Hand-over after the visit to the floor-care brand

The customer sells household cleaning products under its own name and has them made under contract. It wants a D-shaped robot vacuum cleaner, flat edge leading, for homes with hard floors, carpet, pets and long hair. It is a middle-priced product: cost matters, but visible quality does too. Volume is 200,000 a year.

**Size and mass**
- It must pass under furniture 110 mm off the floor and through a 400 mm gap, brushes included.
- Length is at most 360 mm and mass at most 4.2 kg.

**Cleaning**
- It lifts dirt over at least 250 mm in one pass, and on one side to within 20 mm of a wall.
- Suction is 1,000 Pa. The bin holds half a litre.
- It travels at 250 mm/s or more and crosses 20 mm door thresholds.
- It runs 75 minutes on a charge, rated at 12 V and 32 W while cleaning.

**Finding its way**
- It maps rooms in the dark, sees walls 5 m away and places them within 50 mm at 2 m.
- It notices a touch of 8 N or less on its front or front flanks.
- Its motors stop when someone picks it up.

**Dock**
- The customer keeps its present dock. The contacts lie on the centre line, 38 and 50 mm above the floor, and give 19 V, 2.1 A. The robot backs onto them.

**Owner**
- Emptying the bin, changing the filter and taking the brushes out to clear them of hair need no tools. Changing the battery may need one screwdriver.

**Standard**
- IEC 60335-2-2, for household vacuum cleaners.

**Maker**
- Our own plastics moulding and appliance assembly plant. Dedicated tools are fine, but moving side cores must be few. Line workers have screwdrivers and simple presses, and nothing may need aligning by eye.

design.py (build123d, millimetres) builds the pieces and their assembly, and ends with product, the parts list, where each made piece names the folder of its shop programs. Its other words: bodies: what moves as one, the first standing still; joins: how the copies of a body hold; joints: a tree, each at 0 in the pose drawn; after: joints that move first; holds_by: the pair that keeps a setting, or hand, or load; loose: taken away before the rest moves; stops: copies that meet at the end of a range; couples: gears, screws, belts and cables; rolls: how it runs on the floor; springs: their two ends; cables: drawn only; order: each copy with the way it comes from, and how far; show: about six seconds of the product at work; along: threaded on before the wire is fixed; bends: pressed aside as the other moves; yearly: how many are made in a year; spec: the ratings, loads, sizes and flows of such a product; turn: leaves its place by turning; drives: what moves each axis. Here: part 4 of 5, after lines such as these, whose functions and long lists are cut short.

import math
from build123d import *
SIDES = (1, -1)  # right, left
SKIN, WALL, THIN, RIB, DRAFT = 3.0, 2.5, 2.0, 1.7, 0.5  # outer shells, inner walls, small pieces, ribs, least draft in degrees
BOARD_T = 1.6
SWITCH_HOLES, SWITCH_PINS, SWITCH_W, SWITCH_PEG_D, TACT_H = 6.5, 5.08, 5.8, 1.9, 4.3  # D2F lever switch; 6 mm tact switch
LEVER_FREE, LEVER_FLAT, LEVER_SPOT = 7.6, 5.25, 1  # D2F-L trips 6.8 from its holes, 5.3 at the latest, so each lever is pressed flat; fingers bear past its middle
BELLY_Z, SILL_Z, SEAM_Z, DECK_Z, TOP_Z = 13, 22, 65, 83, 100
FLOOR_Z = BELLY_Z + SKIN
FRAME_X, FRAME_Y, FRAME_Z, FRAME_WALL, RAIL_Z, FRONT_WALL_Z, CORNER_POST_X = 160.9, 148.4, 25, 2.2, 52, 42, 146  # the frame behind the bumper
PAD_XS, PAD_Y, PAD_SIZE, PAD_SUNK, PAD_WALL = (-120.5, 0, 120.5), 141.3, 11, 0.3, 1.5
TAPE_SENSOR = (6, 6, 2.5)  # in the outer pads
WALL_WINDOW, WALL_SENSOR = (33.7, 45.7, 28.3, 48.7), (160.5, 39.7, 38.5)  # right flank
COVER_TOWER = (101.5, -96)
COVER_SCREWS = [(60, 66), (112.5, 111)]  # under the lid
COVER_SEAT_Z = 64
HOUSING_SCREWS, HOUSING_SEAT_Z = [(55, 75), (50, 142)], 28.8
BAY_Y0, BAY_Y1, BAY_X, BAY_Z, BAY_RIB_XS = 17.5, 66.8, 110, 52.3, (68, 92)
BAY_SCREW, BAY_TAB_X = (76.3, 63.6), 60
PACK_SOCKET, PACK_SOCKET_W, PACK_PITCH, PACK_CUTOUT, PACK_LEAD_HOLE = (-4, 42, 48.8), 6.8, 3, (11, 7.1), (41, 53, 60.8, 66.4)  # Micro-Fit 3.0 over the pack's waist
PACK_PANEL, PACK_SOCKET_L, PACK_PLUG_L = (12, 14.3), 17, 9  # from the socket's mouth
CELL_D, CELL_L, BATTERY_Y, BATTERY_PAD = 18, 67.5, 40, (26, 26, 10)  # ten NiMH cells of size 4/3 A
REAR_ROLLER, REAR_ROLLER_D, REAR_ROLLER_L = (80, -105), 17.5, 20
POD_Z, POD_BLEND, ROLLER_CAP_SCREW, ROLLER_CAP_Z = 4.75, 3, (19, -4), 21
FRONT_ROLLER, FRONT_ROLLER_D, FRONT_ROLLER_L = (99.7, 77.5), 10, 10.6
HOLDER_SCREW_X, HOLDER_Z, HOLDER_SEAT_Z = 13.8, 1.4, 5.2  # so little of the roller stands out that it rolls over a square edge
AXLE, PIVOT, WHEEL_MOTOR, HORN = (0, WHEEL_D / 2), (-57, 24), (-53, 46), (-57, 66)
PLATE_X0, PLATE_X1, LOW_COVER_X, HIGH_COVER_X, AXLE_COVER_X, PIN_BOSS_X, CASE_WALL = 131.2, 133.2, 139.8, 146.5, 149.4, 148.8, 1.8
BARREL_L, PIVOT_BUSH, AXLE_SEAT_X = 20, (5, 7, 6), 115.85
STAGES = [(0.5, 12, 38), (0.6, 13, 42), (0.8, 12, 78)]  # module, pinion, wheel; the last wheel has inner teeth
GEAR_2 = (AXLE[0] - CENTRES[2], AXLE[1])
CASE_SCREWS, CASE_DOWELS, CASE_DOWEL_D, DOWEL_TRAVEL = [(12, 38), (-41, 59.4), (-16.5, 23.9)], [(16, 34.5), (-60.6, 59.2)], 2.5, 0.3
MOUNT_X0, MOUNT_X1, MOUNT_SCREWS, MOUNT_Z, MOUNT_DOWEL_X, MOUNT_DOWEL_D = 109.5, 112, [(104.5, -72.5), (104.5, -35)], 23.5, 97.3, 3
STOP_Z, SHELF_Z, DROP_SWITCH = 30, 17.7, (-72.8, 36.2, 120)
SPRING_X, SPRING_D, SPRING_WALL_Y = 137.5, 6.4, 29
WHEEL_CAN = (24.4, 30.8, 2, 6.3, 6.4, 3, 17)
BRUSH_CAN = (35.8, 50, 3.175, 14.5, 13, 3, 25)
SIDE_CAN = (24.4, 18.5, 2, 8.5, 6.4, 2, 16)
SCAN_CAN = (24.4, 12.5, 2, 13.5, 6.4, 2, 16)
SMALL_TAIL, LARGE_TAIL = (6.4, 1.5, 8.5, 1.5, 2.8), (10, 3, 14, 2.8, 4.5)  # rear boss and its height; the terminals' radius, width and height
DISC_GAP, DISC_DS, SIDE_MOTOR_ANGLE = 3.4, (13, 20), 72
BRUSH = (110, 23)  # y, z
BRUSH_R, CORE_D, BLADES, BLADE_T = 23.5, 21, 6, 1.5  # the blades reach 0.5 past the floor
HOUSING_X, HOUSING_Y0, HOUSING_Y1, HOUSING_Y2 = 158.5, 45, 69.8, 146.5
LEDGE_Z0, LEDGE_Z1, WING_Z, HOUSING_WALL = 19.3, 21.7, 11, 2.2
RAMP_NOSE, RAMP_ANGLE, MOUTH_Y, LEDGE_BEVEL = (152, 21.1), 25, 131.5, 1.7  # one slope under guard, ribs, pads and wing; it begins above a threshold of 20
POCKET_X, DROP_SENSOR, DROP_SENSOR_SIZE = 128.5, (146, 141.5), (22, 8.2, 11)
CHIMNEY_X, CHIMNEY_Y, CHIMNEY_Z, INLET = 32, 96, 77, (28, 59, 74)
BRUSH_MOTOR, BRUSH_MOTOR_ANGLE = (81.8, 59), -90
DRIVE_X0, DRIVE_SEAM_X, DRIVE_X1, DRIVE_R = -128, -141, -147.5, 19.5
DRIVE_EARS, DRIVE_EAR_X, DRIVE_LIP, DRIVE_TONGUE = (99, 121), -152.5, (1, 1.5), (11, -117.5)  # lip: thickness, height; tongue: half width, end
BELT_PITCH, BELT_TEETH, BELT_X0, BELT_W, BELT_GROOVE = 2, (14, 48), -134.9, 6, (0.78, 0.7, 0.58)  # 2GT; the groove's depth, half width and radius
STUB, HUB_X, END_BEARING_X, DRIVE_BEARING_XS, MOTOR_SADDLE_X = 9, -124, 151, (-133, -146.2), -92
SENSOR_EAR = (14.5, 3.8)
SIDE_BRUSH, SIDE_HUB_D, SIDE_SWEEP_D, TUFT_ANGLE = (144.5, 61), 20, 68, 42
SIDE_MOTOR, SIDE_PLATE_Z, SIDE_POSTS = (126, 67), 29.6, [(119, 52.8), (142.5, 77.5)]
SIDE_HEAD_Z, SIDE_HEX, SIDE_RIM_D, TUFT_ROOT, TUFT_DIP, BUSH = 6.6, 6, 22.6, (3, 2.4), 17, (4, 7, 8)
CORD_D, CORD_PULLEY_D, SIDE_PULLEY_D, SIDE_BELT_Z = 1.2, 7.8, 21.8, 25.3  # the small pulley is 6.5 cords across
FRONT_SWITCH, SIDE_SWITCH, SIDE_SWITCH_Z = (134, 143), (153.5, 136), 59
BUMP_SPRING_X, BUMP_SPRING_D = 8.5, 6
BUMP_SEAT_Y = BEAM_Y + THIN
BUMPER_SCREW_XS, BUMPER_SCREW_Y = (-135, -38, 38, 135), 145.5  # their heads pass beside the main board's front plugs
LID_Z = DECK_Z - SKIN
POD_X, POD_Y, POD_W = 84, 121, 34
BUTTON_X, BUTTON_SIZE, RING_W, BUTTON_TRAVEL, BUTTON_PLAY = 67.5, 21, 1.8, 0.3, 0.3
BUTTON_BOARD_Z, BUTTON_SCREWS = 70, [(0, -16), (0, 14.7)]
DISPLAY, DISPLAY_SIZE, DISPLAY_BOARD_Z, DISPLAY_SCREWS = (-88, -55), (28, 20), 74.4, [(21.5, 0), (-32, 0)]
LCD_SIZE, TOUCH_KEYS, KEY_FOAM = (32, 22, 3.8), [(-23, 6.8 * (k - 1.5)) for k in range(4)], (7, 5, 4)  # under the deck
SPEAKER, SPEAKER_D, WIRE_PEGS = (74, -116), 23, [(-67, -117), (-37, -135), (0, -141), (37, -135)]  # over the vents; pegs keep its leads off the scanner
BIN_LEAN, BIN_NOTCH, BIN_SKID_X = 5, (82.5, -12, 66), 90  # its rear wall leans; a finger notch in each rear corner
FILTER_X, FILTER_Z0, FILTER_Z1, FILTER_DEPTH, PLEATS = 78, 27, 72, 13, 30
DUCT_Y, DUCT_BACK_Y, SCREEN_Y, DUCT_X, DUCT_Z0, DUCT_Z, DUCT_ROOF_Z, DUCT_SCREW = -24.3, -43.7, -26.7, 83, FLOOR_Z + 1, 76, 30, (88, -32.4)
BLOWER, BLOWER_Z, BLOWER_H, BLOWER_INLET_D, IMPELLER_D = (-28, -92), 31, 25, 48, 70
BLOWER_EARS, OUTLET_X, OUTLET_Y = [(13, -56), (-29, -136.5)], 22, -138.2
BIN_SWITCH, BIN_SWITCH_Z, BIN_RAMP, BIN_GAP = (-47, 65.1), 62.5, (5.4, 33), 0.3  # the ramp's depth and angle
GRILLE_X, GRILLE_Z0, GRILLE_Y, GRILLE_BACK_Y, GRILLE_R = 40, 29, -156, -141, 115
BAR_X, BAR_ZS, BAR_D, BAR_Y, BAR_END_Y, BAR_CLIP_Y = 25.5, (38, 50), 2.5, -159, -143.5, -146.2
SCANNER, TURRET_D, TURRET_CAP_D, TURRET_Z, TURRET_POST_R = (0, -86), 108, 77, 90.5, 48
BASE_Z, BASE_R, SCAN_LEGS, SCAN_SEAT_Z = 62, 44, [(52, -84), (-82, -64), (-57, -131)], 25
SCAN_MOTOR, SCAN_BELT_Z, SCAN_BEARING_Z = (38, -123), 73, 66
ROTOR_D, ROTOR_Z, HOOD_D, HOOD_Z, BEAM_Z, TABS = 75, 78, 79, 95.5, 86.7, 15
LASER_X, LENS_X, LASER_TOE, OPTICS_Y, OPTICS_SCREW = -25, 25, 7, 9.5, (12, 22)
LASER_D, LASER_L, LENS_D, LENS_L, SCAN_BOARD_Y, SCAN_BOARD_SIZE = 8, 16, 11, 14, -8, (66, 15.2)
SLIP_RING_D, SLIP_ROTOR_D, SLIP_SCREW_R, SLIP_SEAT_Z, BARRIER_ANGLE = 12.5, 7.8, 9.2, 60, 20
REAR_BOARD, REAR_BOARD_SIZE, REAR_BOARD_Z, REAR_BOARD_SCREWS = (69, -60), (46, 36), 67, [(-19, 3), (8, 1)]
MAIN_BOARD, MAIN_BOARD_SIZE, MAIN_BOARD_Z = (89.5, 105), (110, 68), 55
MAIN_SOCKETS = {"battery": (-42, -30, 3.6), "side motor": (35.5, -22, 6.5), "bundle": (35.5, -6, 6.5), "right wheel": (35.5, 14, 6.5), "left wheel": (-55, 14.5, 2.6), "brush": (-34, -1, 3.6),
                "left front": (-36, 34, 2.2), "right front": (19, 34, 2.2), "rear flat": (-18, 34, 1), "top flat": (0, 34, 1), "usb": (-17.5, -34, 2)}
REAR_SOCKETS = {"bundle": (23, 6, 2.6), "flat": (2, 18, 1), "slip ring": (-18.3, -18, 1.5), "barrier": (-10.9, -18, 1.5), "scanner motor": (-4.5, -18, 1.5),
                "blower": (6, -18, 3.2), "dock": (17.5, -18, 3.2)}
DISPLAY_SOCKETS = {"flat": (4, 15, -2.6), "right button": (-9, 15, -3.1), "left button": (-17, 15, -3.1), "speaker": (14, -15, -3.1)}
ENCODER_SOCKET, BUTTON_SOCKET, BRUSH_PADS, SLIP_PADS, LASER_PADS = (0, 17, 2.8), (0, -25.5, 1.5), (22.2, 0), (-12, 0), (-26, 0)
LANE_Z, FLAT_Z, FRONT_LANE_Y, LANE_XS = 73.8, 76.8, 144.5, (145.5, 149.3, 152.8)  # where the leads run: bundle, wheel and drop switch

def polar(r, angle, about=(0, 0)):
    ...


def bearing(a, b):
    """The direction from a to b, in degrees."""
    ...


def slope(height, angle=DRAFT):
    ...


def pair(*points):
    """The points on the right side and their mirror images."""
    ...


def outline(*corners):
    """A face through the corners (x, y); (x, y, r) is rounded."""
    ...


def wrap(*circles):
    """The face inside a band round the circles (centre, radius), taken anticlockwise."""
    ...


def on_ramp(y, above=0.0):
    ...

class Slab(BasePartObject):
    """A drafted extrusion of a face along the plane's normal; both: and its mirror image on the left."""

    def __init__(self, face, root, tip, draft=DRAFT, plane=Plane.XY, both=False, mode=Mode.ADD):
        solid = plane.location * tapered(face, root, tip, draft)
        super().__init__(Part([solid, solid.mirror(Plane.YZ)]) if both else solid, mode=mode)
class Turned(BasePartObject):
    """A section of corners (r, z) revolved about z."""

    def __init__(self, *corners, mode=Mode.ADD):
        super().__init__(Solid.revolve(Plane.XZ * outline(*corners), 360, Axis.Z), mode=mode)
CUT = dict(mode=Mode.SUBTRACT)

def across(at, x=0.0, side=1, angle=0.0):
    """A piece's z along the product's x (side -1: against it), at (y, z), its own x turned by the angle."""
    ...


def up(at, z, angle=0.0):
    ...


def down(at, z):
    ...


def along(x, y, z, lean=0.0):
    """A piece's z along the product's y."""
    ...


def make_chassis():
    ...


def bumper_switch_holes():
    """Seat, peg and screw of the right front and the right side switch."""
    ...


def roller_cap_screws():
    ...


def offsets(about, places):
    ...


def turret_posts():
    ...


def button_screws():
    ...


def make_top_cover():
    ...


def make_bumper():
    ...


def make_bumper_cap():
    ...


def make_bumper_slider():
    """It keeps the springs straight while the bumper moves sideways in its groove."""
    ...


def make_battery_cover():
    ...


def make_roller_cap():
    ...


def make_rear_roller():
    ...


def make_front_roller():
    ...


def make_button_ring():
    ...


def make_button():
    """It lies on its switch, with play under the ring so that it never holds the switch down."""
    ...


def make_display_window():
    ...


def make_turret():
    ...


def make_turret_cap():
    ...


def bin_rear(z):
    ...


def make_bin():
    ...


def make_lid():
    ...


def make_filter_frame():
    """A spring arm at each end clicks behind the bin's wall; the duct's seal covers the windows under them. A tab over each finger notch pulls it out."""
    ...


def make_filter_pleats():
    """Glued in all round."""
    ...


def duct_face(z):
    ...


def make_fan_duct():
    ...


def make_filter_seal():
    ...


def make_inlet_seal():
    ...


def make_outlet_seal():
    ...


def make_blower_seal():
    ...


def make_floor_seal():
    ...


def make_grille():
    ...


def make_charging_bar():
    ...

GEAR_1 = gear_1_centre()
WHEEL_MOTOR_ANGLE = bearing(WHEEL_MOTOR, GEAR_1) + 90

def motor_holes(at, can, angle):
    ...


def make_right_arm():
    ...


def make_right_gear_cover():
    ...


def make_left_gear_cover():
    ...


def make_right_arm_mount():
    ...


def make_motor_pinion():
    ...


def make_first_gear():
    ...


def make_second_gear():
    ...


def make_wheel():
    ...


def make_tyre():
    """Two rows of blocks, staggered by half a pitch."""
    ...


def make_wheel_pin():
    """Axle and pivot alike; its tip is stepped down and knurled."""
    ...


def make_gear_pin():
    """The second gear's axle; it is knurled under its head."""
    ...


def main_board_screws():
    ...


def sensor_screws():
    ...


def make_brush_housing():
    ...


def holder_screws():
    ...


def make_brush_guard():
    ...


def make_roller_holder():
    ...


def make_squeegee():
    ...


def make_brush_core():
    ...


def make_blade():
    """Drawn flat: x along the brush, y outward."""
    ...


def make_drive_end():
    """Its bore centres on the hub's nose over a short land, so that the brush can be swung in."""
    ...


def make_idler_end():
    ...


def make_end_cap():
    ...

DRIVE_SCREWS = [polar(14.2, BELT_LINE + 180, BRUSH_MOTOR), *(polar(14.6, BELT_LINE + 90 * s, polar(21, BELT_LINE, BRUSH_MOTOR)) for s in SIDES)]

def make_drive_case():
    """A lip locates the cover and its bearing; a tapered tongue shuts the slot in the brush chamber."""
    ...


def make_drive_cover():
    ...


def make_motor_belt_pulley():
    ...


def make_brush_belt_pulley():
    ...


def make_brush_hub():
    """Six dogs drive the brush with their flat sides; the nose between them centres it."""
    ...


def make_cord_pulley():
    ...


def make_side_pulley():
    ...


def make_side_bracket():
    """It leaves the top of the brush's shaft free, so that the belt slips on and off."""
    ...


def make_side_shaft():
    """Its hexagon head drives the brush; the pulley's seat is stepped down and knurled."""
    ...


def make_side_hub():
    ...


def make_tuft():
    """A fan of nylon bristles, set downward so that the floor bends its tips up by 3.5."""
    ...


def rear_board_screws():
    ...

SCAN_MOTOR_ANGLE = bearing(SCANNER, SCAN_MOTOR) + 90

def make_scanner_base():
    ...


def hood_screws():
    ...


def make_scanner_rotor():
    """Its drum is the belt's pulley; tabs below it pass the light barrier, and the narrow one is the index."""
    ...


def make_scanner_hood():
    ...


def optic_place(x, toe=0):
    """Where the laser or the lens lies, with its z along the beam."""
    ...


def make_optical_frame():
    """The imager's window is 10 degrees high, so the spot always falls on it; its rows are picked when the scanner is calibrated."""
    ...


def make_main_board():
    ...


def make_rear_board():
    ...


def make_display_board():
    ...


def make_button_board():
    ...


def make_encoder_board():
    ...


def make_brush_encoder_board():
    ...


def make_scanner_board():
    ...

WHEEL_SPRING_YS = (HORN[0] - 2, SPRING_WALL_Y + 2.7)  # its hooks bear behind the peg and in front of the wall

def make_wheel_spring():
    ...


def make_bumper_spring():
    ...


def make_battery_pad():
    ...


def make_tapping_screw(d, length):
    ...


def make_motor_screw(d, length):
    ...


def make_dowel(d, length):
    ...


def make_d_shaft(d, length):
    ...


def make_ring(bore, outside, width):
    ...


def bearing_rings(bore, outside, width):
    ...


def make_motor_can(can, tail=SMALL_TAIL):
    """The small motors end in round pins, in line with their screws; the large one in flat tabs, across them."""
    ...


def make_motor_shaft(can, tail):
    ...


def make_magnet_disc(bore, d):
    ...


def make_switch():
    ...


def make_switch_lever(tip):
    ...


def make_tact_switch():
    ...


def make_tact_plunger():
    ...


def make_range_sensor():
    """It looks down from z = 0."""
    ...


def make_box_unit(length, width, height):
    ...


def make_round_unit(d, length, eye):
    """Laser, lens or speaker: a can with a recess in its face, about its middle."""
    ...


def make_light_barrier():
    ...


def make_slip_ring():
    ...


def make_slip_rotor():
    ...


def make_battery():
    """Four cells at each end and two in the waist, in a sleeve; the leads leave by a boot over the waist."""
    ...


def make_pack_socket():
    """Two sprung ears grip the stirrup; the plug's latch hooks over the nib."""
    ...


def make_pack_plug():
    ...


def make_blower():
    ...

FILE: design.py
def make_impeller():
    r, top = IMPELLER_D / 2, BLOWER_H - 2.4
    with BuildPart() as impeller:
        Turned((11.1, top), (r, top), (r, top - 1.2), (13, top - 1.2), (13, top - 12, 2), (0, top - 12), (0, top - 10.7), (11.1, top - 10.7))
        with PolarLocations(0, 23):
            Slab(outline((26, 0), (26, 0.9), (r - 0.6, -3), (r - 0.6, -4)), top - 1.2, 2.6, draft=0)
    return impeller.part


def make_toothed_belt():
    r = [count * BELT_PITCH / (2 * math.pi) - 0.25 for count in BELT_TEETH]
    with BuildPart() as belt:
        with BuildSketch(Plane.XY.offset(BELT_X0)):
            add(wrap((BRUSH_MOTOR, r[0] + 0.8), (BRUSH, r[1] + 0.8)))
            add(wrap((BRUSH_MOTOR, r[0] + 0.01), (BRUSH, r[1] + 0.01)), **CUT)
        extrude(amount=-BELT_W)
    return belt.part


def make_cord(motor, driven, d):
    path = wrap((motor, (CORD_PULLEY_D + CORD_D) / 2), (driven, (d + CORD_D) / 2)).outer_wire()
    with BuildPart() as cord:
        with BuildSketch(Plane(path @ 0, z_dir=path % 0)):
            Circle(CORD_D / 2 - 0.01)
        sweep(path=path)
    return cord.part


# ---------------------------------------------------------------- places

def meshed(centre, count, mate, mate_count, mate_angle):
    """The angle at which a gear's teeth fall into its mate's gaps."""
    line = bearing(mate, centre)
    return line + 180 - (0.5 - (line - mate_angle) * mate_count / 360) * 360 / count


GEAR_2_ANGLE = 180
GEAR_1_ANGLE = meshed(GEAR_1, STAGES[1][1], GEAR_2, STAGES[1][2], GEAR_2_ANGLE)
PINION_ANGLE = meshed(WHEEL_MOTOR, STAGES[0][1], GEAR_1, STAGES[0][2], GEAR_1_ANGLE)
FILTER_Z = (FILTER_Z0 + FILTER_Z1) / 2
INLET_Z = (INLET[1] + INLET[2]) / 2
WHEEL_TAIL_X, BRUSH_TAIL_X = PLATE_X0 - WHEEL_CAN[1], DRIVE_X0 + BRUSH_CAN[1]
ENCODERS = [across(WHEEL_MOTOR, s * WHEEL_TAIL_X, -s, WHEEL_MOTOR_ANGLE + 180 * (s > 0)) for s in SIDES]
FRONT_SWITCHES = [Plane((s * FRONT_SWITCH[0], FRONT_SWITCH[1], FRONT_WALL_Z + SWITCH_W * (s < 0)), x_dir=(s, 0, 0), z_dir=(0, 0, s)).location for s in SIDES]
SIDE_SWITCHES = [Plane((s * SIDE_SWITCH[0], SIDE_SWITCH[1], SIDE_SWITCH_Z + SWITCH_W * (s < 0)), x_dir=(0, -1, 0), z_dir=(0, 0, s)).location for s in SIDES]
TAPE_SENSORS = [Pos(x, *on_ramp(PAD_Y + 0.5, PAD_SUNK + PAD_WALL)) * Rot(RAMP_ANGLE, 0, 0) for x in PAD_XS[::2]]
BUMP_SPRING_Z = FRAME_Z + WALL + BUMP_SPRING_D / 2

if __name__ == "__main__":
    here, flat, brush, scanner = Location(), Plane.YZ.location, across(BRUSH), Pos(*SCANNER)
    screw, long_screw, small_screw, long_small_screw, fine_screw = (make_tapping_screw(*size) for size in ((2.9, 9.5), (2.9, 13), (2.2, 6.5), (2.2, 9.5), (1.8, 10)))
    m3, m2 = make_motor_screw(3, 5), make_motor_screw(2, 4)
    right_arm, right_mount = make_right_arm(), make_right_arm_mount()
    wheel, tyre, wheel_pin, pinion, first_gear, second_gear = make_wheel(), make_tyre(), make_wheel_pin(), make_motor_pinion(), make_first_gear(), make_second_gear()
    wheel_motor, wheel_rotor, encoder_board, wheel_disc = make_motor_can(WHEEL_CAN), make_motor_shaft(WHEEL_CAN, DISC_GAP + 2.8), make_encoder_board(), make_magnet_disc(WHEEL_CAN[2], DISC_DS[0])
    switch, lever, sensor, blade, tuft, cord_wheel = make_switch(), make_switch_lever(LEVER_FREE), make_range_sensor(), make_blade(), make_tuft(), make_cord_pulley()
    drive_inner, drive_outer = bearing_rings(4, 9, 4)
    end_inner, end_outer = bearing_rings(3, 7, 3)
    scan_inner, scan_outer = bearing_rings(25, 37, 7)
    drop_switches = [Plane((s * DROP_SWITCH[2] + SWITCH_W * (s > 0), *DROP_SWITCH[:2]), x_dir=(0, 1, 0), z_dir=(-1, 0, 0)).location for s in SIDES]
    bin_switch, buttons = up(BIN_SWITCH, BIN_SWITCH_Z, 180), pair((BUTTON_X, POD_Y))
    copies = lambda piece, places: [place * piece for place in places]
    assembly = Compound(children=[
        here * make_chassis(),  # Chassis-1
        here * make_top_cover(),  # Top cover-1
        here * make_bumper(),  # Bumper-1
        here * make_bumper_cap(),  # Bumper cap-1
        here * make_bumper_slider(),  # Bumper slider-1
        here * make_battery_cover(),  # Battery cover-1
        Pos(0, BATTERY_Y, FLOOR_Z) * make_battery(),  # Battery-1
        across(PACK_SOCKET[1:], PACK_SOCKET[0]) * make_pack_socket(),  # Battery socket-1
        across(PACK_SOCKET[1:], PACK_SOCKET[0]) * make_pack_plug(),  # Battery plug-1
        *copies(make_battery_pad(), [across((BATTERY_Y, FLOOR_Z + CELL_D), s * (BAY_X - 0.2), -s) for s in SIDES]),  # Battery pad
        *copies(make_rear_roller(), [across((y, REAR_ROLLER_D / 2), x) for x, y in pair(REAR_ROLLER)]),  # Rear roller
        *copies(make_dowel(3, 26), [across((y, REAR_ROLLER_D / 2), x - 13) for x, y in pair(REAR_ROLLER)]),  # Rear roller pin
        *copies(make_roller_cap(), [Pos(*at) for at in pair(REAR_ROLLER)]),  # Roller cap

        flat * right_arm,  # Right arm-1
        flat * mirror(right_arm, Plane.XY),  # Left arm-1
        flat * make_right_gear_cover(),  # Right gear cover-1
        flat * make_left_gear_cover(),  # Left gear cover-1
        flat * right_mount,  # Right arm mount-1
        flat * mirror(right_mount, Plane.XY),  # Left arm mount-1
        *[across(AXLE, 0, s) * wheel for s in SIDES],  # Wheel
        *[across(AXLE, 0, s) * tyre for s in SIDES],  # Tyre
        *[across(AXLE, s * (AXLE_SEAT_X - 0.15), -s) * wheel_pin for s in SIDES],  # Wheel pin
        *[across(PIVOT, s * (PLATE_X1 + 0.15), s) * wheel_pin for s in SIDES],  # Wheel pin
        *copies(make_ring(PIVOT_BUSH[0] + 0.04, *PIVOT_BUSH[1:]), [across(PIVOT, s * x, s) for s in SIDES for x in (PLATE_X1 - BARREL_L, PLATE_X1 - PIVOT_BUSH[2])]),  # Pivot bush
        *[across(GEAR_2, 0, s, GEAR_2_ANGLE) * second_gear for s in SIDES],  # Second gear
        *[across(GEAR_1, 0, s, GEAR_1_ANGLE) * first_gear for s in SIDES],  # First gear
        *[across(WHEEL_MOTOR, 0, s, PINION_ANGLE) * pinion for s in SIDES],  # Motor pinion
        *copies(make_gear_pin(), [across(GEAR_2, s * PIN_BOSS_X, s) for s in SIDES]),  # Second gear pin
        *copies(make_dowel(2, 16), [across(GEAR_1, s * (PLATE_X0 + 0.1), s) for s in SIDES]),  # First gear pin
        *[across(WHEEL_MOTOR, s * PLATE_X0, s, WHEEL_MOTOR_ANGLE) * wheel_motor for s in SIDES],  # Wheel motor
        *[across(WHEEL_MOTOR, s * PLATE_X0, s, PINION_ANGLE) * wheel_rotor for s in SIDES],  # Wheel motor shaft
        *copies(encoder_board, ENCODERS),  # Encoder board
        *[across(WHEEL_MOTOR, s * (WHEEL_TAIL_X - DISC_GAP), -s) * wheel_disc for s in SIDES],  # Wheel magnet disc
        *copies(make_wheel_spring(), [along(s * SPRING_X, WHEEL_SPRING_YS[0], HORN[1]) for s in SIDES]),  # Wheel spring
        *copies(switch, drop_switches + FRONT_SWITCHES + SIDE_SWITCHES),  # Switch
        *copies(lever, drop_switches + FRONT_SWITCHES + SIDE_SWITCHES),  # Switch lever
        bin_switch * switch,  # Bin switch-1
        bin_switch * make_switch_lever(LEVER_FLAT),  # Bin switch lever-1
        *copies(make_bumper_spring(), [along(s * BUMP_SPRING_X, BUMP_SEAT_Y, BUMP_SPRING_Z) for s in SIDES]),  # Bumper spring

        here * make_brush_housing(),  # Brush housing-1
        here * make_brush_guard(),  # Brush guard-1
        here * make_squeegee(),  # Squeegee-1
        *copies(make_roller_holder(), [Pos(x, 0) for x, _ in pair(FRONT_ROLLER)]),  # Roller holder
        *copies(make_front_roller(), [across((y, FRONT_ROLLER_D / 2), x) for x, y in pair(FRONT_ROLLER)]),  # Front roller

        *copies(make_dowel(2, 16), [across((y, FRONT_ROLLER_D / 2), x - 8) for x, y in pair(FRONT_ROLLER)]),  # Front roller pin
        brush * make_brush_core(),  # Brush core-1
        *[Pos(0, *BRUSH) * Rot(360 * k / BLADES, 0, 0) * blade for k in range(BLADES)],  # Blade
        brush * make_drive_end(),  # Drive end-1
        brush * make_idler_end(),  # Idler end-1
        across(BRUSH, END_BEARING_X - 7) * make_dowel(3, 10),  # Idler pin-1
        across(BRUSH, END_BEARING_X) * end_inner,  # End bearing inner-1
        across(BRUSH, END_BEARING_X) * end_outer,  # End bearing outer-1
        brush * make_end_cap(),  # End cap-1
        flat * make_drive_case(),  # Drive case-1
        flat * make_drive_cover(),  # Drive cover-1
        *[across(BRUSH, x) * drive_inner for x in DRIVE_BEARING_XS],  # Drive bearing inner
        *[across(BRUSH, x) * drive_outer for x in DRIVE_BEARING_XS],  # Drive bearing outer
        across(BRUSH, DRIVE_BEARING_XS[1]) * make_d_shaft(4.01, 26),  # Brush shaft-1
        brush * make_brush_belt_pulley(),  # Brush belt pulley-1
        brush * make_brush_hub(),  # Brush hub-1
        across(BRUSH_MOTOR) * make_motor_belt_pulley(),  # Motor belt pulley-1
        flat * make_toothed_belt(),  # Toothed belt-1
        across(BRUSH_MOTOR, DRIVE_X0, -1, BRUSH_MOTOR_ANGLE) * make_motor_can(BRUSH_CAN, LARGE_TAIL),  # Brush motor-1
        across(BRUSH_MOTOR, DRIVE_X0, -1) * make_motor_shaft(BRUSH_CAN, DISC_GAP + 2.8),  # Brush motor shaft-1
        across(BRUSH_MOTOR, BRUSH_TAIL_X) * make_brush_encoder_board(),  # Brush encoder board-1
        across(BRUSH_MOTOR, BRUSH_TAIL_X + DISC_GAP) * make_magnet_disc(BRUSH_CAN[2], DISC_DS[1]),  # Brush magnet disc-1

        up(SIDE_BRUSH, 0, TUFT_ANGLE) * make_side_hub(),  # Side brush hub-1
        *[up(SIDE_BRUSH, 0, TUFT_ANGLE + 90 * k) * tuft for k in range(4)],  # Tuft
        up(SIDE_BRUSH, SIDE_HEAD_Z - 3) * make_dowel(6, 3),  # Side brush magnet-1
        up(SIDE_BRUSH, 0, TUFT_ANGLE) * make_side_shaft(),  # Side brush shaft-1
        up(SIDE_BRUSH, WING_Z) * make_ring(BUSH[0] + 0.06, *BUSH[1:]),  # Side brush bush-1
        up(SIDE_BRUSH, SIDE_BELT_Z) * make_side_pulley(),  # Side pulley-1
        here * make_side_bracket(),  # Side bracket-1
        up(SIDE_MOTOR, SIDE_PLATE_Z + THIN, SIDE_MOTOR_ANGLE) * Rot(180, 0, 0) * make_motor_can(SIDE_CAN),  # Side motor-1
        down(SIDE_MOTOR, SIDE_PLATE_Z + THIN) * make_motor_shaft(SIDE_CAN, 1),  # Side motor shaft-1
        *copies(cord_wheel, [up(SIDE_MOTOR, SIDE_BELT_Z), up(SCAN_MOTOR, SCAN_BELT_Z)]),  # Cord pulley
        Pos(0, 0, SIDE_BELT_Z) * make_cord(SIDE_MOTOR, SIDE_BRUSH, SIDE_PULLEY_D),  # Side belt-1

        here * make_bin(),  # Bin-1
        here * make_lid(),  # Bin lid-1
        along(0, bin_rear(FILTER_Z), FILTER_Z, BIN_LEAN) * make_filter_frame(),  # Filter frame-1
        along(0, bin_rear(FILTER_Z), FILTER_Z, BIN_LEAN) * make_filter_pleats(),  # Filter pleats-1
        here * make_fan_duct(),  # Fan duct-1
        Pos(0, 0, FLOOR_Z) * make_floor_seal(),  # Floor seal-1
        along(0, duct_face(FILTER_Z), FILTER_Z, BIN_LEAN) * make_filter_seal(),  # Filter seal-1
        along(0, HOUSING_Y1 + slope(INLET_Z - LEDGE_Z1), INLET_Z, 180 - DRAFT) * make_inlet_seal(),  # Inlet seal-1
        up(BLOWER, DUCT_ROOF_Z) * make_blower_seal(),  # Blower seal-1
        along(0, GRILLE_BACK_Y, BLOWER_Z + BLOWER_H / 2) * make_outlet_seal(),  # Outlet seal-1
        up(BLOWER, BLOWER_Z) * make_blower(),  # Blower-1
        up(BLOWER, BLOWER_Z) * make_impeller(),  # Blower impeller-1
        here * make_grille(),  # Exhaust grille-1
        *copies(make_charging_bar(), [Pos(0, 0, z) for z in BAR_ZS]),  # Charging bar
        *copies(make_ring(BAR_D - 0.04, 6.5, 0.3), [along(s * BAR_X, BAR_CLIP_Y, z) for z in BAR_ZS for s in SIDES]),  # Bar clip

        here * make_scanner_base(),  # Scanner base-1
        up(SCANNER, SCAN_BEARING_Z) * scan_inner,  # Scanner bearing inner-1
        up(SCANNER, SCAN_BEARING_Z) * scan_outer,  # Scanner bearing outer-1
        scanner * make_scanner_rotor(),  # Scanner rotor-1
        scanner * make_scanner_hood(),  # Scanner hood-1
        scanner * make_optical_frame(),  # Optical frame-1
        scanner * optic_place(LASER_X, LASER_TOE) * make_round_unit(LASER_D, LASER_L, 4),  # Laser-1
        scanner * optic_place(LENS_X) * make_round_unit(LENS_D, LENS_L, 8),  # Lens-1
        scanner * along(0, SCAN_BOARD_Y - BOARD_T, ROTOR_Z + SCAN_BOARD_SIZE[1] / 2) * make_scanner_board(),  # Scanner board-1
        scanner * make_slip_ring(),  # Slip ring-1
        scanner * make_slip_rotor(),  # Slip ring rotor-1
        up(polar(ROTOR_D / 2 - 1, BARRIER_ANGLE, SCANNER), BASE_Z + THIN, BARRIER_ANGLE) * make_light_barrier(),  # Light barrier-1
        up(SCAN_MOTOR, BASE_Z, SCAN_MOTOR_ANGLE) * make_motor_can(SCAN_CAN),  # Scanner motor-1
        up(SCAN_MOTOR, BASE_Z) * make_motor_shaft(SCAN_CAN, 1),  # Scanner motor shaft-1
        Pos(0, 0, SCAN_BELT_Z) * make_cord(SCAN_MOTOR, SCANNER, ROTOR_D),  # Scanner belt-1
        scanner * make_turret(),  # Turret-1
        up(SCANNER, TOP_Z - 1.8) * make_turret_cap(),  # Turret cap-1

        up(MAIN_BOARD, MAIN_BOARD_Z) * make_main_board(),  # Main board-1
        up(REAR_BOARD, REAR_BOARD_Z) * make_rear_board(),  # Rear board-1
        up(DISPLAY, DISPLAY_BOARD_Z) * make_display_board(),  # Display board-1
        up(DISPLAY, DISPLAY_BOARD_Z + BOARD_T) * make_box_unit(*LCD_SIZE),  # Display-1
        *copies(make_box_unit(*KEY_FOAM), [up(at, DISPLAY_BOARD_Z + BOARD_T) for at in offsets(DISPLAY, TOUCH_KEYS)]),  # Key contact
        up(DISPLAY, DECK_Z - 1) * make_display_window(),  # Display window-1
        down(SPEAKER, LID_Z - 2.25) * make_round_unit(SPEAKER_D, 4.5, 19),  # Speaker-1
        *copies(make_button_ring(), [up(at, 0, 180 * (at[0] < 0)) for at in buttons]),  # Button ring
        *copies(make_button(), [up(at, 0, 180 * (at[0] < 0)) for at in buttons]),  # Button
        *copies(make_button_board(), [up(at, BUTTON_BOARD_Z) for at in buttons]),  # Button board
        *copies(make_tact_switch(), [up(at, BUTTON_BOARD_Z + BOARD_T) for at in buttons]),  # Tact switch
        *copies(make_tact_plunger(), [up(at, BUTTON_BOARD_Z + BOARD_T) for at in buttons]),  # Tact switch plunger
        *[up(at, LEDGE_Z1, 180 * (at[0] < 0)) * sensor for at in pair(DROP_SENSOR)],  # Drop sensor
        Plane(WALL_SENSOR, x_dir=(0, 0, -1), z_dir=(-1, 0, 0)).location * sensor,  # Wall sensor-1
        *copies(make_box_unit(*TAPE_SENSOR), TAPE_SENSORS),  # Tape sensor

        *[up(at, MOUNT_Z + WALL) * screw for at in pair(*MOUNT_SCREWS)],  # Mount screw
        *[up(at, HOUSING_SEAT_Z) * screw for at in pair(*HOUSING_SCREWS)],  # Housing screw
        *[up((DRIVE_EAR_X, y), LEDGE_Z1 + WALL) * screw for y in DRIVE_EARS],  # Drive screw
        *[down(at, 20 - 2.3) * screw for at in pair(DUCT_SCREW)],  # Duct screw
        *[up(at, BLOWER_Z + 3) * screw for at in BLOWER_EARS],  # Blower screw
        *[up(at, SCAN_SEAT_Z + 2.3) * screw for at in SCAN_LEGS],  # Scanner screw
        *[up(at, MAIN_BOARD_Z + BOARD_T) * screw for at in main_board_screws()],  # Main board screw
        *[up(at, COVER_SEAT_Z + 2.3) * screw for at in pair(*COVER_SCREWS)],  # Cover screw
        *[down(at, SEAM_Z - 3 - WALL) * long_screw for at in pair(COVER_TOWER)],  # Tower screw
        *[down((x, BUMPER_SCREW_Y), SEAM_Z - WALL) * screw for x in BUMPER_SCREW_XS],  # Bumper screw
        *[down(at, FLOOR_Z + 0.2) * screw for at in pair(BAY_SCREW)],  # Battery screw
        *[up(at, ROLLER_CAP_Z + THIN) * small_screw for at in roller_cap_screws()],  # Roller cap screw
        *[across(at, s * PLATE_X0, -s) * small_screw for s in SIDES for at in CASE_SCREWS],  # Gear case screw
        *[across(at, DRIVE_X1, -1) * make_tapping_screw(2.2, 13) for at in DRIVE_SCREWS],  # Drive cover screw
        *[down(at, HOLDER_SEAT_Z) * long_small_screw for at in holder_screws()],  # Holder screw
        *[up(at, SIDE_PLATE_Z + THIN) * small_screw for at in SIDE_POSTS],  # Bracket screw
        *[up(at, LEDGE_Z1 + SENSOR_EAR[1] + 1.5) * small_screw for at in sensor_screws()],  # Sensor screw
        *[down(at, LID_Z) * long_small_screw for at in turret_posts()],  # Turret screw
        *[down(at, BUTTON_BOARD_Z) * small_screw for at in button_screws()],  # Button board screw
        *[down(at, DISPLAY_BOARD_Z) * small_screw for at in offsets(DISPLAY, DISPLAY_SCREWS)],  # Display screw
        *[up(at, REAR_BOARD_Z + BOARD_T) * small_screw for at in rear_board_screws()],  # Rear board screw
        *[scanner * up(at, ROTOR_Z + 7.8) * small_screw for at in hood_screws()],  # Hood screw
        *[scanner * up(at, ROTOR_Z + THIN) * small_screw for at in pair(OPTICS_SCREW)],  # Optics screw
        *[down(polar(SLIP_SCREW_R, 90 + 120 * k, SCANNER), SLIP_SEAT_Z - 1.2) * small_screw for k in range(3)],  # Slip ring screw
        *[across((DROP_SWITCH[0] + SWITCH_HOLES / 2, DROP_SWITCH[1]), s * (DROP_SWITCH[2] + SWITCH_W), s) * fine_screw for s in SIDES],  # Switch screw
        *[up(at, z + SWITCH_W) * fine_screw for z, _, hole in bumper_switch_holes() for at in pair(hole)],  # Switch screw
        bin_switch * Pos(SWITCH_HOLES / 2, 0, SWITCH_W) * fine_screw,  # Switch screw-7
        *[across(at, s * PLATE_X1, s) * m3 for s in SIDES for at in motor_holes(WHEEL_MOTOR, WHEEL_CAN, WHEEL_MOTOR_ANGLE)],  # Wheel motor screw
        *[across(at, DRIVE_X0 - 2.2, -1) * make_motor_screw(3, 6) for at in motor_holes(BRUSH_MOTOR, BRUSH_CAN, BRUSH_MOTOR_ANGLE)],  # Brush motor screw
        *[down(at, SIDE_PLATE_Z) * m2 for at in motor_holes(SIDE_MOTOR, SIDE_CAN, SIDE_MOTOR_ANGLE)],  # Side motor screw
        *[up(at, BASE_Z + THIN) * m2 for at in motor_holes(SCAN_MOTOR, SCAN_CAN, SCAN_MOTOR_ANGLE)],  # Scanner motor screw
    ])


# ---------------------------------------------------------------- product

def made(material, finish, *names, **words):
    return {name: {"folder": name.lower().replace(" ", "_"), "material": material, "finish": finish, **words} for name in names}


def bought(what, *names, **words):
    return {name: {"bought": what, **words} for name in names}


def motor(name, what, can, grams):
    """A motor's can, with its two tapped holes, and its rotor."""
    holes = [{"male": False, "d": can[5], "pitch": {2: 0.4, 3: 0.5}[can[5]], "from": [s * can[6] / 2, 0, 0], "to": [s * can[6] / 2, 0, -1.5 * can[5]]} for s in SIDES]
    return {**bought(what, name, material="steel", finish="zinc steel", grams=grams, threads=holes), **bought(what, name + " shaft", material="steel", finish="steel")}


def each(name, *numbers):
    return [f"{name}-{k}" for k in numbers]


def first(name, count):
    return each(name, *range(1, count + 1))


def hinge(name, on, at, axis, **words):
    return {"name": name, "type": "hinge", "on": on, "moves": name, "at": list(at), "axis": list(axis), **words}


def put(way, travel, *names, **words):
    return {"put": [n for name in names for n in ([name] if isinstance(name, str) else name)], "from": list(way), "travel": travel, **words}


def group(name, base, *steps):
    return {"group": name, "steps": [{"put": [base] if isinstance(base, str) else base}, *steps]}


ABOVE, BELOW, RIGHT, LEFT, FRONT, BACK = (0, 0, 1), (0, 0, -1), (1, 0, 0), (-1, 0, 0), (0, 1, 0), (0, -1, 0)
WHITE, BLACK, GLOSS, GREY, ORANGE = "#f1f1ef plastic", "#232325 plastic", "#0c0c0e plastic", "#a9b0ac plastic", "#f04a12 plastic"
BRIGHT = dict(finish="zinc steel")
MODULES = [("right", "Right", 1, 1), ("left", "Left", -1, 2)]  # name of its bodies and pieces, side, copy number


def wheel_module(name, title, s, n):
    out, inward = (s, 0, 0), (-s, 0, 0)
    return [group(f"{name} wheel", f"Wheel-{n}", put(inward, 20, f"Tyre-{n}", in_place="poured")),  # the tyre is injection-moulded over the wheel
            group(f"{name} module", f"{title} arm-1", put(inward, 20, f"Pivot bush-{2 * n - 1}"), put(out, 20, f"Pivot bush-{2 * n}", f"First gear pin-{n}"),
                  put(inward, 45, f"Wheel motor-{n}", f"Wheel motor shaft-{n}"),
                  put(out, 15, each("Wheel motor screw", 2 * n - 1, 2 * n)), put(inward, 12, f"Encoder board-{n}"), put(inward, 10, f"Wheel magnet disc-{n}"),
                  put(out, 15, f"Motor pinion-{n}"), put(out, 20, f"First gear-{n}"), put(out, 35, f"Second gear-{n}"), put(out, 20, f"{title} gear cover-1"),
                  put(out, 35, f"Second gear pin-{n}"), put(inward, 45, each("Gear case screw", 3 * n - 2, 3 * n - 1, 3 * n)), put(inward, 45, f"@{name} wheel"),
                  put(inward, 55, f"Wheel pin-{n}"), put(inward, 45, f"{title} arm mount-1"), put(out, 50, f"Wheel pin-{n + 2}"), put(out, 35, f"Switch-{n}", f"Switch lever-{n}"),
                  put(out, 35, f"Switch screw-{n}")),
            put(ABOVE, 90, f"@{name} module"), put(ABOVE, 70, each("Mount screw", n, n + 2)), put(ABOVE, 20, f"Wheel spring-{n}")]


def lead(d, finish, *corners, body="frame", hangs_from=None):
    """A lead through the corners, each rounded; hangs_from is its free end on a moving body."""
    points = [Vector(c) for c in corners]
    ways = [(b - a).normalized() for a, b in zip(points, points[1:])]
    stops = [(points[0], ways[0])]
    for corner, before, after in zip(points[1:], ways, ways[1:]):
        reach = max(3.5 * d, 3.5) * math.tan(math.radians(before.get_angle(after)) / 2)
        stops += [(corner - before * reach, before), (corner + after * reach, after)]
    stops.append((points[-1], ways[-1]))
    stops = [stop for stop, following in zip(stops, stops[1:]) if (following[0] - stop[0]).length > 0.8] + stops[-1:]
    through = [hangs_from] * bool(hangs_from) + [(body, *stop) for stop in stops]
    return {"d": d, "finish": finish + " rubber", "through": [[name, [round(v, 2) for v in at], [round(v, 3) for v in way]] for name, at, way in through]}


def socket(board_at, board_z, place, dx=0.0, dy=0.0):
    return Vector(board_at[0] + place[0] + dx, board_at[1] + place[1] + dy, board_z + BOARD_T + place[2])


def main(name, dx=0.0, dy=0.0):
    return socket(MAIN_BOARD, MAIN_BOARD_Z, MAIN_SOCKETS[name], dx, dy)


def rear(name, dx=0.0):
    return socket(REAR_BOARD, REAR_BOARD_Z, REAR_SOCKETS[name], dx)


def from_above(plug, z=LANE_Z):
    return (plug.X, plug.Y, z), plug


def from_below(plug, y, z):
    """The last corners of a lead that rises to the rear board."""
    return (plug.X, y, z), (plug.X, y, plug.Z), plug


def flat_run(plug, x):
    """A flat cable's way from the main board, round the right flank to the back."""
    return plug, plug + (0, 4, 0), (plug.X, plug.Y + 4, FLAT_Z), (x, 130, FLAT_Z), (x, -38, FLAT_Z)


def encoder_plug(k):
    """Where the lead leaves an encoder board, and its direction."""
    x, y, z = ENCODER_SOCKET
    return (ENCODERS[k] * Pos(x, y, BOARD_T + z)).position, Plane(ENCODERS[k]).y_dir


def terminals(at, angle, z):
    return [Vector(*polar(SMALL_TAIL[2], angle + half, at), z) for half in (0, 180)]


def front_leads(name, *starts):
    """Switch and sensor leads, side by side behind the bumper."""
    side = math.copysign(1, starts[-1][0][0])
    plugs = [main(name, 0.9 * side * (len(starts) / 2 - 0.5 - k)) for k in range(len(starts))]
    lanes = [FRONT_LANE_Y + 0.9 * k for k in range(len(starts))]
    return [lead(0.8, "yellow", *start, (side * min(abs(start[-1][0]), 138), y, plug.Z), (plug.X, y, plug.Z), plug) for start, plug, y in zip(starts, plugs, lanes)]


def pack_leads():
    """The pack's own leads loop in its waist, so that it comes out before it is unplugged; the socket's go up through the bay's roof."""
    runs = []
    for k, (d, colour, u, v) in enumerate(((1.8, "red", -1, -1), (1.8, "black", 1, -1), (1.2, "yellow", 1, 1))):
        x, y, z = PACK_SOCKET[0], PACK_SOCKET[1] + u * PACK_PITCH / 2, PACK_SOCKET[2] + v * PACK_PITCH / 2
        boot, plug, gap = (BATTERY_Y - 13 + 2.4 * k, FLOOR_Z + CELL_D + 3.5), main("battery", 3 - 3 * k), (sum(PACK_LEAD_HOLE[2:]) / 2, 40 + 2.5 * k)
        runs += [lead(d, colour, (CELL_L / 2 - 5, *boot), (-24 - 2 * k, *boot), (-24 - 2 * k, y, z), (x - PACK_PLUG_L, y, z)),
                 lead(d, colour, (x + PACK_SOCKET_L, y, z), (24 - 2 * k, y, z), (29, *gap), (plug.X, *gap), (plug.X, gap[0], plug.Z), plug)]
    return runs


def cover_leads():
    """Buttons and speaker are wired to the display board inside the cover. One flat cable joins it to the main board; its fold lets the cover be held 100 above the body while it is plugged in."""
    display = lambda name, dx=0.0: socket(DISPLAY, DISPLAY_BOARD_Z, DISPLAY_SOCKETS[name], dx)
    right, left = (socket(at, BUTTON_BOARD_Z, BUTTON_SOCKET) for at in pair((BUTTON_X, POD_Y)))
    back = lambda plug, x, y: ((x, y, 76), (x, plug.Y + 7, 76), plug + (0, 7, 0), plug)
    fold = [(x, -41, FLAT_Z - 7 * level) for x, level in ((-60, 0), (-60, 1), (-15, 1), (-15, 2), (-62, 2))]
    return [
        lead(1.6, "white", right, (right.X, 88, right.Z), (40, 93.3, right.Z), (-38, 93.3, right.Z), (-72, 71.5, 76), *back(display("right button"), -135.5, 71.5)),
        lead(1.6, "white", left, (left.X, 69.5, left.Z), *back(display("left button"), -133.5, 69.5)),
        *[lead(0.9, colour, plug := display("speaker", k / 2), plug - (0, 12, 0), (plug.X, WIRE_PEGS[0][1] - 3, 77 + k / 2), *[(x, y - 4, 77 + k / 2) for x, y in WIRE_PEGS[1:]], (52, -131, 71 + k / 2),
               *from_above(Vector(*polar(SPEAKER_D / 2 - 1, 215 + 8 * k, SPEAKER), LID_Z - 4.5), 71 + k / 2)) for colour, k in zip(("black", "red"), SIDES)],
        lead(0.3, "white", *flat_run(main("top flat"), 142), *fold, display("flat") + (0, 4.5, 0), display("flat")),
    ]


def harness():
    rising = lambda x, y, z: ((x, y, z), (x, y, 50))
    pins = lambda place, z: [tuple((place * Pos(x, -4.1, SWITCH_W / 2)).position + (0, 0, z)) for x in (0, -SWITCH_PINS)]
    bump = [[*(rising(*pin) for pin in pins(front, 0.3)[::-1]), *((pin, (*pin[:2], main("left front").Z)) for pin in pins(side, -0.3))] for front, side in zip(FRONT_SWITCHES, SIDE_SWITCHES)]
    drop = [rising(x, y, LEDGE_Z1 + DROP_SENSOR_SIZE[2]) for x, y in pair(DROP_SENSOR)]
    tape = [rising(*(place * Pos(0, 0, TAPE_SENSOR[2])).position) for place in TAPE_SENSORS[::-1]]
    y, z = BIN_SWITCH[1] + 4.5, BIN_SWITCH_Z + SWITCH_W / 2
    bin_switch = [((x, y, z), (x, 80, z), (x, 100, 53), (x, 132, 53)) for x in (BIN_SWITCH[0] + SWITCH_PINS, BIN_SWITCH[0])]
    wall = ((152, WALL_SENSOR[1] + DROP_SENSOR_SIZE[1] / 2, 45), (152, 55, 45), (147.5, 80, 53), (147.5, 139, 53))
    wheel_switch = lambda s, k, z: [(s * (DROP_SWITCH[2] + SWITCH_W / 2), DROP_SWITCH[0] - k * SWITCH_PINS, h) for h in (DROP_SWITCH[1] + 4.5, z)]
    right, left, bundle, brush, (bundle_x, wheel_x, switch_x) = main("right wheel", dy=-1), main("left wheel", dy=-2), main("bundle"), main("brush"), LANE_XS
    brush_pads = Vector(BRUSH_TAIL_X + BOARD_T, BRUSH_MOTOR[0] + BRUSH_PADS[0], BRUSH_MOTOR[1] + BRUSH_PADS[1])
    on_rotor = lambda *corners: [(SCANNER[0] + x, SCANNER[1] + y, z) for x, y, z in corners]
    board_z, laser = ROTOR_Z + SCAN_BOARD_SIZE[1] / 2, (optic_place(LASER_X, LASER_TOE) * Pos(0, 0, -LASER_L / 2)).position
    three = list(enumerate(("red", "black", "blue"), -1))
    barrier = lambda r, z: (*polar(r, BARRIER_ANGLE, SCANNER), z)
    return [
        *pack_leads(), *cover_leads(),
        lead(3, "grey", (120, -72, LANE_Z), (wheel_x, -37, LANE_Z), (wheel_x, right.Y, LANE_Z), *from_above(right), hangs_from=("right arm", *encoder_plug(0))),
        lead(3, "grey", (-120, -74, 71.5), (-wheel_x - 2, -33, 71.5), (-wheel_x - 2, 85, 71.5), (-wheel_x - 2, left.Y, left.Z), left, hangs_from=("left arm", *encoder_plug(1))),
        *[lead(1, "white", *wheel_switch(1, k, z), (144, -56, z), (switch_x, -24, z), (switch_x, right.Y + 5 + 2 * k, z), *from_above(main("right wheel", dy=4 + 2 * k), z)) for k, z in enumerate((70, 71))],
        *[lead(1, "white", *wheel_switch(-1, k, z), (-145, -61, z), (-switch_x, -24, z), (-switch_x, left.Y + 6 + 2 * k, left.Z), main("left wheel", dy=4 + 2 * k)) for k, z in enumerate((66.5, 67.5))],
        lead(4, "grey", brush_pads, brush_pads + (20, 0, 0), (-10, 111, brush.Z), brush - (20, 0, 0), brush),
        *[lead(1.2, colour, end - (0, dy * SMALL_TAIL[3] / 2, 0), (end.X, SIDE_MOTOR[1], end.Z), (end.X, SIDE_MOTOR[1], 69), *from_above(main("side motor", dy=dy), 69))
          for colour, dy, end in zip(("red", "black"), SIDES, terminals(SIDE_MOTOR, SIDE_MOTOR_ANGLE, SIDE_PLATE_Z + THIN + SIDE_CAN[1] + 2.3))],
        *front_leads("left front", *bin_switch, tape[1], *bump[1][:2], drop[1], *bump[1][2:]),
        *front_leads("right front", tape[0], *bump[0][:2], drop[0], wall, *bump[0][2:]),
        lead(0.3, "white", *flat_run(main("rear flat"), 143.5), rear("flat") + (0, 4, 0), rear("flat")),
        lead(3, "red", rear("bundle"), rear("bundle") + (12, 0, 0), (128, rear("bundle").Y, LANE_Z), (bundle_x, -33, LANE_Z), (bundle_x, bundle.Y, LANE_Z), *from_above(bundle)),
        *[lead(1.4, colour, (OUTLET_X, -107 - k * 1.5, 46), *from_below(rear("blower", 1 - 2.5 * k), -107 - k * 1.5, 46)) for k, colour in three],
        lead(1.5, "red", (BAR_X, BAR_END_Y, BAR_ZS[0]), (BAR_X, -133, BAR_ZS[0]), *from_below(rear("dock", 1.25), -113, BAR_ZS[0])),
        lead(1.5, "black", (BAR_X, BAR_END_Y, BAR_ZS[1]), (BAR_X, -135, BAR_ZS[1]), (BAR_X, -128, 40.3), *from_below(rear("dock", -1.25), -110, 40.3)),
        *[lead(1, colour, end, (end.X, end.Y, 43), *from_below(rear("scanner motor", dx / 2), -112 + dx, 43))
          for colour, dx, end in zip(("red", "black"), SIDES, terminals(SCAN_MOTOR, SCAN_MOTOR_ANGLE, BASE_Z - SCAN_CAN[1] - SMALL_TAIL[4]))],
        lead(1, "yellow", barrier(ROTOR_D / 2 - 4.5, BASE_Z + 3.5), barrier(27, BASE_Z + 3.5), barrier(27, 57), *from_below(rear("barrier"), -101, 57)),
        *[lead(0.9, colour, *on_rotor((SLIP_RING_D / 2, k, SLIP_SEAT_Z - 2.2), (28, k, SLIP_SEAT_Z - 2.2)), *from_below(rear("slip ring", k), k - 103, SLIP_SEAT_Z - 2.2)) for k, colour in three],
        *[lead(0.9, colour, *on_rotor((k, 0, ROTOR_Z + 0.5), *[(x, y, board_z + 2 * k) for x, y in ((k, 0), (SLIP_PADS[0], 0), (SLIP_PADS[0], SCAN_BOARD_Y))]), body="scanner") for k, colour in three],
        *[lead(0.9, colour, *on_rotor(laser + (0, 0, dz), (LASER_PADS[0], SCAN_BOARD_Y, board_z + dz)), body="scanner") for colour, dz in zip(("black", "red"), SIDES)],
    ]


product = {
    "name": "D-shaped robot vacuum cleaner",
    "yearly": 200000,
    "pieces": {
        **made("PC-ABS", WHITE, "Chassis", "Bumper"),
        **made("PC-ABS", BLACK, "Top cover", "Bumper cap", "Brush housing", "Brush guard", "Exhaust grille"),
        **made("PC-ABS", GREY, "Battery cover", "Fan duct"),
        **made("ABS", WHITE, "Brush core"),
        **made("ABS", BLACK, "Roller holder", "Side brush hub", "Button", "Scanner hood", "Filter frame"),
        **made("PBT-GF30", BLACK, "Scanner base", "Scanner rotor"),
        **made("PC", GLOSS, "Bin", "Bin lid", "Turret"),
        **made("ABS", "#2a7fd4 plastic", "Turret cap"),
        **made("ABS", ORANGE, "Drive end", "Idler end"),
        **made("PC", "#dfe3e6 plastic", "Button ring"),
        **made("PC", "clear", "Display window"),
        **made("PA6-GF30", BLACK, "Right arm", "Left arm", "Right gear cover", "Left gear cover", "Right arm mount", "Left arm mount", "Drive case", "Drive cover", "Optical frame", "Roller cap"),
        **made("acetal (POM)", "#5c5f5e plastic", "Wheel"),

        **made("acetal (POM)", WHITE, "First gear", "Motor belt pulley", "Brush belt pulley", "Cord pulley", "Side pulley", "Bumper slider"),
        **made("acetal (POM)", GLOSS, "Rear roller", "Front roller", "Brush hub", "End cap", "Side bracket"),
        **made("PA6", "#e8e0c4 plastic", "Motor pinion", "Second gear"),
        **made("TPU", "#5c5f5e rubber", "Tyre"),
        **made("silicone", "#c9c9bf rubber", "Blade"),
        **made("rubber", "#bdb8a8 rubber", "Squeegee"),
        **made("foam", "dark grey foam", "Filter seal", "Inlet seal", "Outlet seal", "Blower seal", "Floor seal", "Battery pad"),
        **made("cold-heading steel C10C", "zinc steel", "Wheel pin", "Second gear pin", "Side brush shaft"),
        **made("stainless steel 304", "stainless steel", "Charging bar"),
        **made("spring steel", "steel", "Wheel spring", "Bumper spring"),
        **made("FR4", "green", "Main board", "Rear board", "Display board", "Button board", "Encoder board", "Brush encoder board", "Scanner board"),
        **motor("Wheel motor", "DC motor RK-370 12 V 6000 rpm, 6 mN m, with knurled D-shaft and tail shaft", WHEEL_CAN, 55),
        **motor("Brush motor", "DC motor RS-545 12 V 4500 rpm, 25 mN m, with knurled D-shaft and tail shaft", BRUSH_CAN, 165),
        **motor("Side motor", "DC motor RK-310 12 V 2550 rpm, 3.5 mN m, with knurled D-shaft", SIDE_CAN, 30),
        **motor("Scanner motor", "DC motor RF-300 5 V 3000 rpm, 0.8 mN m, with knurled D-shaft", SCAN_CAN, 22),
        **bought("brushless DC motor with radial blower 92 x 92 x 25, 12 V 24 W, 8000 rpm", "Blower", material="PBT", finish=BLACK, grams=150),
        **bought("brushless DC motor with radial blower 92 x 92 x 25, 12 V 24 W, 8000 rpm", "Blower impeller", material="PBT", finish=BLACK, grams=50),
        **bought("NiMH battery pack 12 V 3600 mAh, ten 4/3 A cells, with thermistor and fuses", "Battery", finish="#2f7d4a plastic", grams=600),
        **bought("Micro-Fit 3.0 connector pair 2 x 2, latching, panel mount, 8.5 A a pin", "Battery socket", "Battery plug", material="PA6", finish=BLACK, grams=1.2),
        **bought("conductive foam contact 7 x 5 x 4, self-adhesive", "Key contact", material="foam", finish="dark grey foam", grams=0.05),
        **bought("push-on clip for a 2.5 rod, 6.5 x 0.3", "Bar clip", material="stainless spring steel 301", finish="stainless steel", flexible=True, grams=0.07),
        **bought("pleated filter medium, 0.7 micron", "Filter pleats", material="paper", finish="white paper", grams=9),
        **bought("nylon bristle tuft", "Tuft", material="PA6", finish=GLOSS, flexible=True, grams=0.3),
        **bought("toothed belt 156-2GT-6", "Toothed belt", material="rubber", finish="black rubber", grams=1.2),
        **bought("polyurethane round belt 1.2 x 86", "Side belt", material="rubber", finish="black rubber", grams=0.12),
        **bought("polyurethane round belt 1.2 x 240", "Scanner belt", material="rubber", finish="black rubber", grams=0.33),
        **bought("eight-pole magnet disc 13 x 2 x 2.5", "Wheel magnet disc", material="bonded ferrite", finish="dark grey plastic", grams=1.2),
        **bought("eight-pole magnet disc 20 x 3.175 x 2.5", "Brush magnet disc", material="bonded ferrite", finish="dark grey plastic", grams=2.8),
        **bought("lever microswitch D2F-L, 30 V 0.1 A", "Switch", "Bin switch", material="PBT", finish=BLACK, grams=0.5),
        **bought("lever microswitch D2F-L, 30 V 0.1 A", "Switch lever", "Bin switch lever", material="stainless spring steel 301", finish="stainless steel", flexible=True, grams=0.1),
        **bought("tact switch 6 x 6 x 4.3, 12 V 50 mA, with its own return spring", "Tact switch", "Tact switch plunger", finish=BLACK, grams=0.15),
        **bought("infrared range sensor 2 to 15 cm, 5 V", "Drop sensor", "Wall sensor", finish=GLOSS, grams=2.7),
        **bought("Hall sensor module for magnetic tape, 5 V", "Tape sensor", finish=BLACK, grams=0.4),
        **bought("slotted light barrier, 5 V", "Light barrier", finish=BLACK, grams=0.3),
        **bought("capsule slip ring 12.5, six ways, 2 A", "Slip ring", "Slip ring rotor", finish=BLACK, grams=4),
        **bought("infrared laser module 8 x 16, 785 nm, class 1, 3 V 0.09 W", "Laser", material="brass", finish="brass", grams=4),
        **bought("lens f 16 with 785 nm band filter, in a focusing barrel 11 x 14", "Lens", finish=GLOSS, grams=3),
        **bought("colour LCD module 1.3 inch, SPI, 3.3 V", "Display", finish="#8b8f94 plastic", grams=5),
        **bought("speaker 23 x 4.5, 8 ohm 0.5 W", "Speaker", finish=BLACK, grams=4),
        **bought("sintered bronze bush 4 x 7 x 8", "Side brush bush", material="bronze", finish="bronze", grams=1.5),
        **bought("sintered bronze bush 5 x 7 x 6", "Pivot bush", material="bronze", finish="bronze", grams=0.8),
        **bought("MAGNET 6x3", "Side brush magnet"),
        **bought("BEARING 684", "Drive bearing inner", "Drive bearing outer"),
        **bought("BEARING 683", "End bearing inner", "End bearing outer"),
        **bought("BEARING 6805", "Scanner bearing inner", "Scanner bearing outer"),
        **bought("ISO2338 3x26", "Rear roller pin"), **bought("ISO2338 2x16", "Front roller pin", "First gear pin"), **bought("ISO2338 3x10", "Idler pin"),
        **bought("ground D-shaft 4 m5 x 26", "Brush shaft", material="steel", finish="steel", grams=2.3),
        **bought("TAPPING 2.9x9.5", "Mount screw", "Housing screw", "Drive screw", "Duct screw", "Blower screw", "Scanner screw", "Main board screw", "Cover screw", "Bumper screw", "Battery screw", **BRIGHT),
        **bought("TAPPING 2.9x13", "Tower screw", **BRIGHT),
        **bought("TAPPING 2.2x6.5", "Roller cap screw", "Gear case screw", "Bracket screw", "Sensor screw", "Button board screw", "Display screw", "Rear board screw", "Hood screw", "Optics screw", "Slip ring screw", **BRIGHT),
        **bought("TAPPING 2.2x9.5", "Holder screw", "Turret screw", **BRIGHT), **bought("TAPPING 2.2x13", "Drive cover screw", **BRIGHT), **bought("TAPPING 1.8x10", "Switch screw", **BRIGHT),
        # The motors' screws are precoated with thread lock
        **bought("ISO7045 M3x5", "Wheel motor screw"), **bought("ISO7045 M3x6", "Brush motor screw"), **bought("ISO7045 M2x4", "Side motor screw", "Scanner motor screw"),
    },
    "bodies": {
        "frame": ["Chassis-1"],
        **{body: copies for name, title, _, n in MODULES for body, copies in {
            f"{name} arm": [f"{title} arm-1", f"{title} gear cover-1", *(f"{piece}-{n}" for piece in ("Wheel pin", "First gear pin", "Second gear pin", "Wheel motor", "Encoder board")),
                            *each("Pivot bush", 2 * n - 1, 2 * n), *each("Wheel motor screw", 2 * n - 1, 2 * n), *each("Gear case screw", 3 * n - 2, 3 * n - 1, 3 * n)],
            f"{name} wheel": [f"Wheel-{n}", f"Tyre-{n}"],
            f"{name} second gear": [f"Second gear-{n}"],
            f"{name} first gear": [f"First gear-{n}"],
            f"{name} wheel motor": [f"Wheel motor shaft-{n}", f"Motor pinion-{n}", f"Wheel magnet disc-{n}"],
            f"{name} rear roller": [f"Rear roller-{n}"],
            f"{name} front roller": [f"Front roller-{n}"],
            f"{name} button": [f"Button-{n}", f"Tact switch plunger-{n}"]}.items()},
        "brush": ["Brush core-1", *first("Blade", BLADES), "Drive end-1", "Idler end-1", "Idler pin-1", "End bearing inner-1", "Brush hub-1", "Brush shaft-1", "Brush belt pulley-1", *first("Drive bearing inner", 2)],
        "brush motor": ["Brush motor shaft-1", "Motor belt pulley-1", "Brush magnet disc-1"],
        "side brush": ["Side brush shaft-1", "Side pulley-1", "Side brush hub-1", "Side brush magnet-1", *first("Tuft", 4)],
        "side motor": ["Side motor shaft-1", "Cord pulley-1"],
        "scanner": ["Scanner rotor-1", "Scanner bearing inner-1", "Scanner hood-1", "Optical frame-1", "Laser-1", "Lens-1", "Scanner board-1", "Slip ring rotor-1", *first("Hood screw", 3), *first("Optics screw", 2)],
        "scanner motor": ["Scanner motor shaft-1", "Cord pulley-2"],
        "blower": ["Blower impeller-1"],
        "bumper slider": ["Bumper slider-1"],
        "bumper": ["Bumper-1", "Bumper cap-1", *first("Bumper screw", 4)],
        "bin": ["Bin-1", "Bin lid-1", "Filter frame-1", "Filter pleats-1"],
    },
    "joins": [
        *[join for _, title, _, n in MODULES for join in (
            [f"Tyre-{n}", f"Wheel-{n}", "overmould"], [f"Wheel pin-{n}", f"{title} arm-1", "press"], [f"Wheel pin-{n + 2}", f"{title} arm mount-1", "press"],
            *([bush, f"{title} arm-1", "press"] for bush in each("Pivot bush", 2 * n - 1, 2 * n)), [f"Second gear pin-{n}", f"{title} gear cover-1", "press"], [f"Motor pinion-{n}", f"Wheel motor shaft-{n}", "press"],
            [f"Wheel magnet disc-{n}", f"Wheel motor shaft-{n}", "glue"], [f"Encoder board-{n}", f"Wheel motor-{n}", "solder"],
            [f"Button ring-{n}", "Top cover-1", "glue"], [f"Tact switch-{n}", f"Button board-{n}", "solder"], [f"Button-{n}", f"Tact switch plunger-{n}", "rests"],
            [f"Battery pad-{n}", "Chassis-1", "glue"], [f"Tape sensor-{n}", "Chassis-1", "glue"], [f"Charging bar-{n}", "Exhaust grille-1", "press"],
            *([clip, f"Charging bar-{n}", "press"] for clip in each("Bar clip", 2 * n - 1, 2 * n)), [f"Drive bearing inner-{n}", "Brush shaft-1", "press"])],
        ["Battery socket-1", "Chassis-1", "snap"], ["Floor seal-1", "Chassis-1", "glue"], *[[contact, "Display board-1", "glue"] for contact in first("Key contact", 4)],
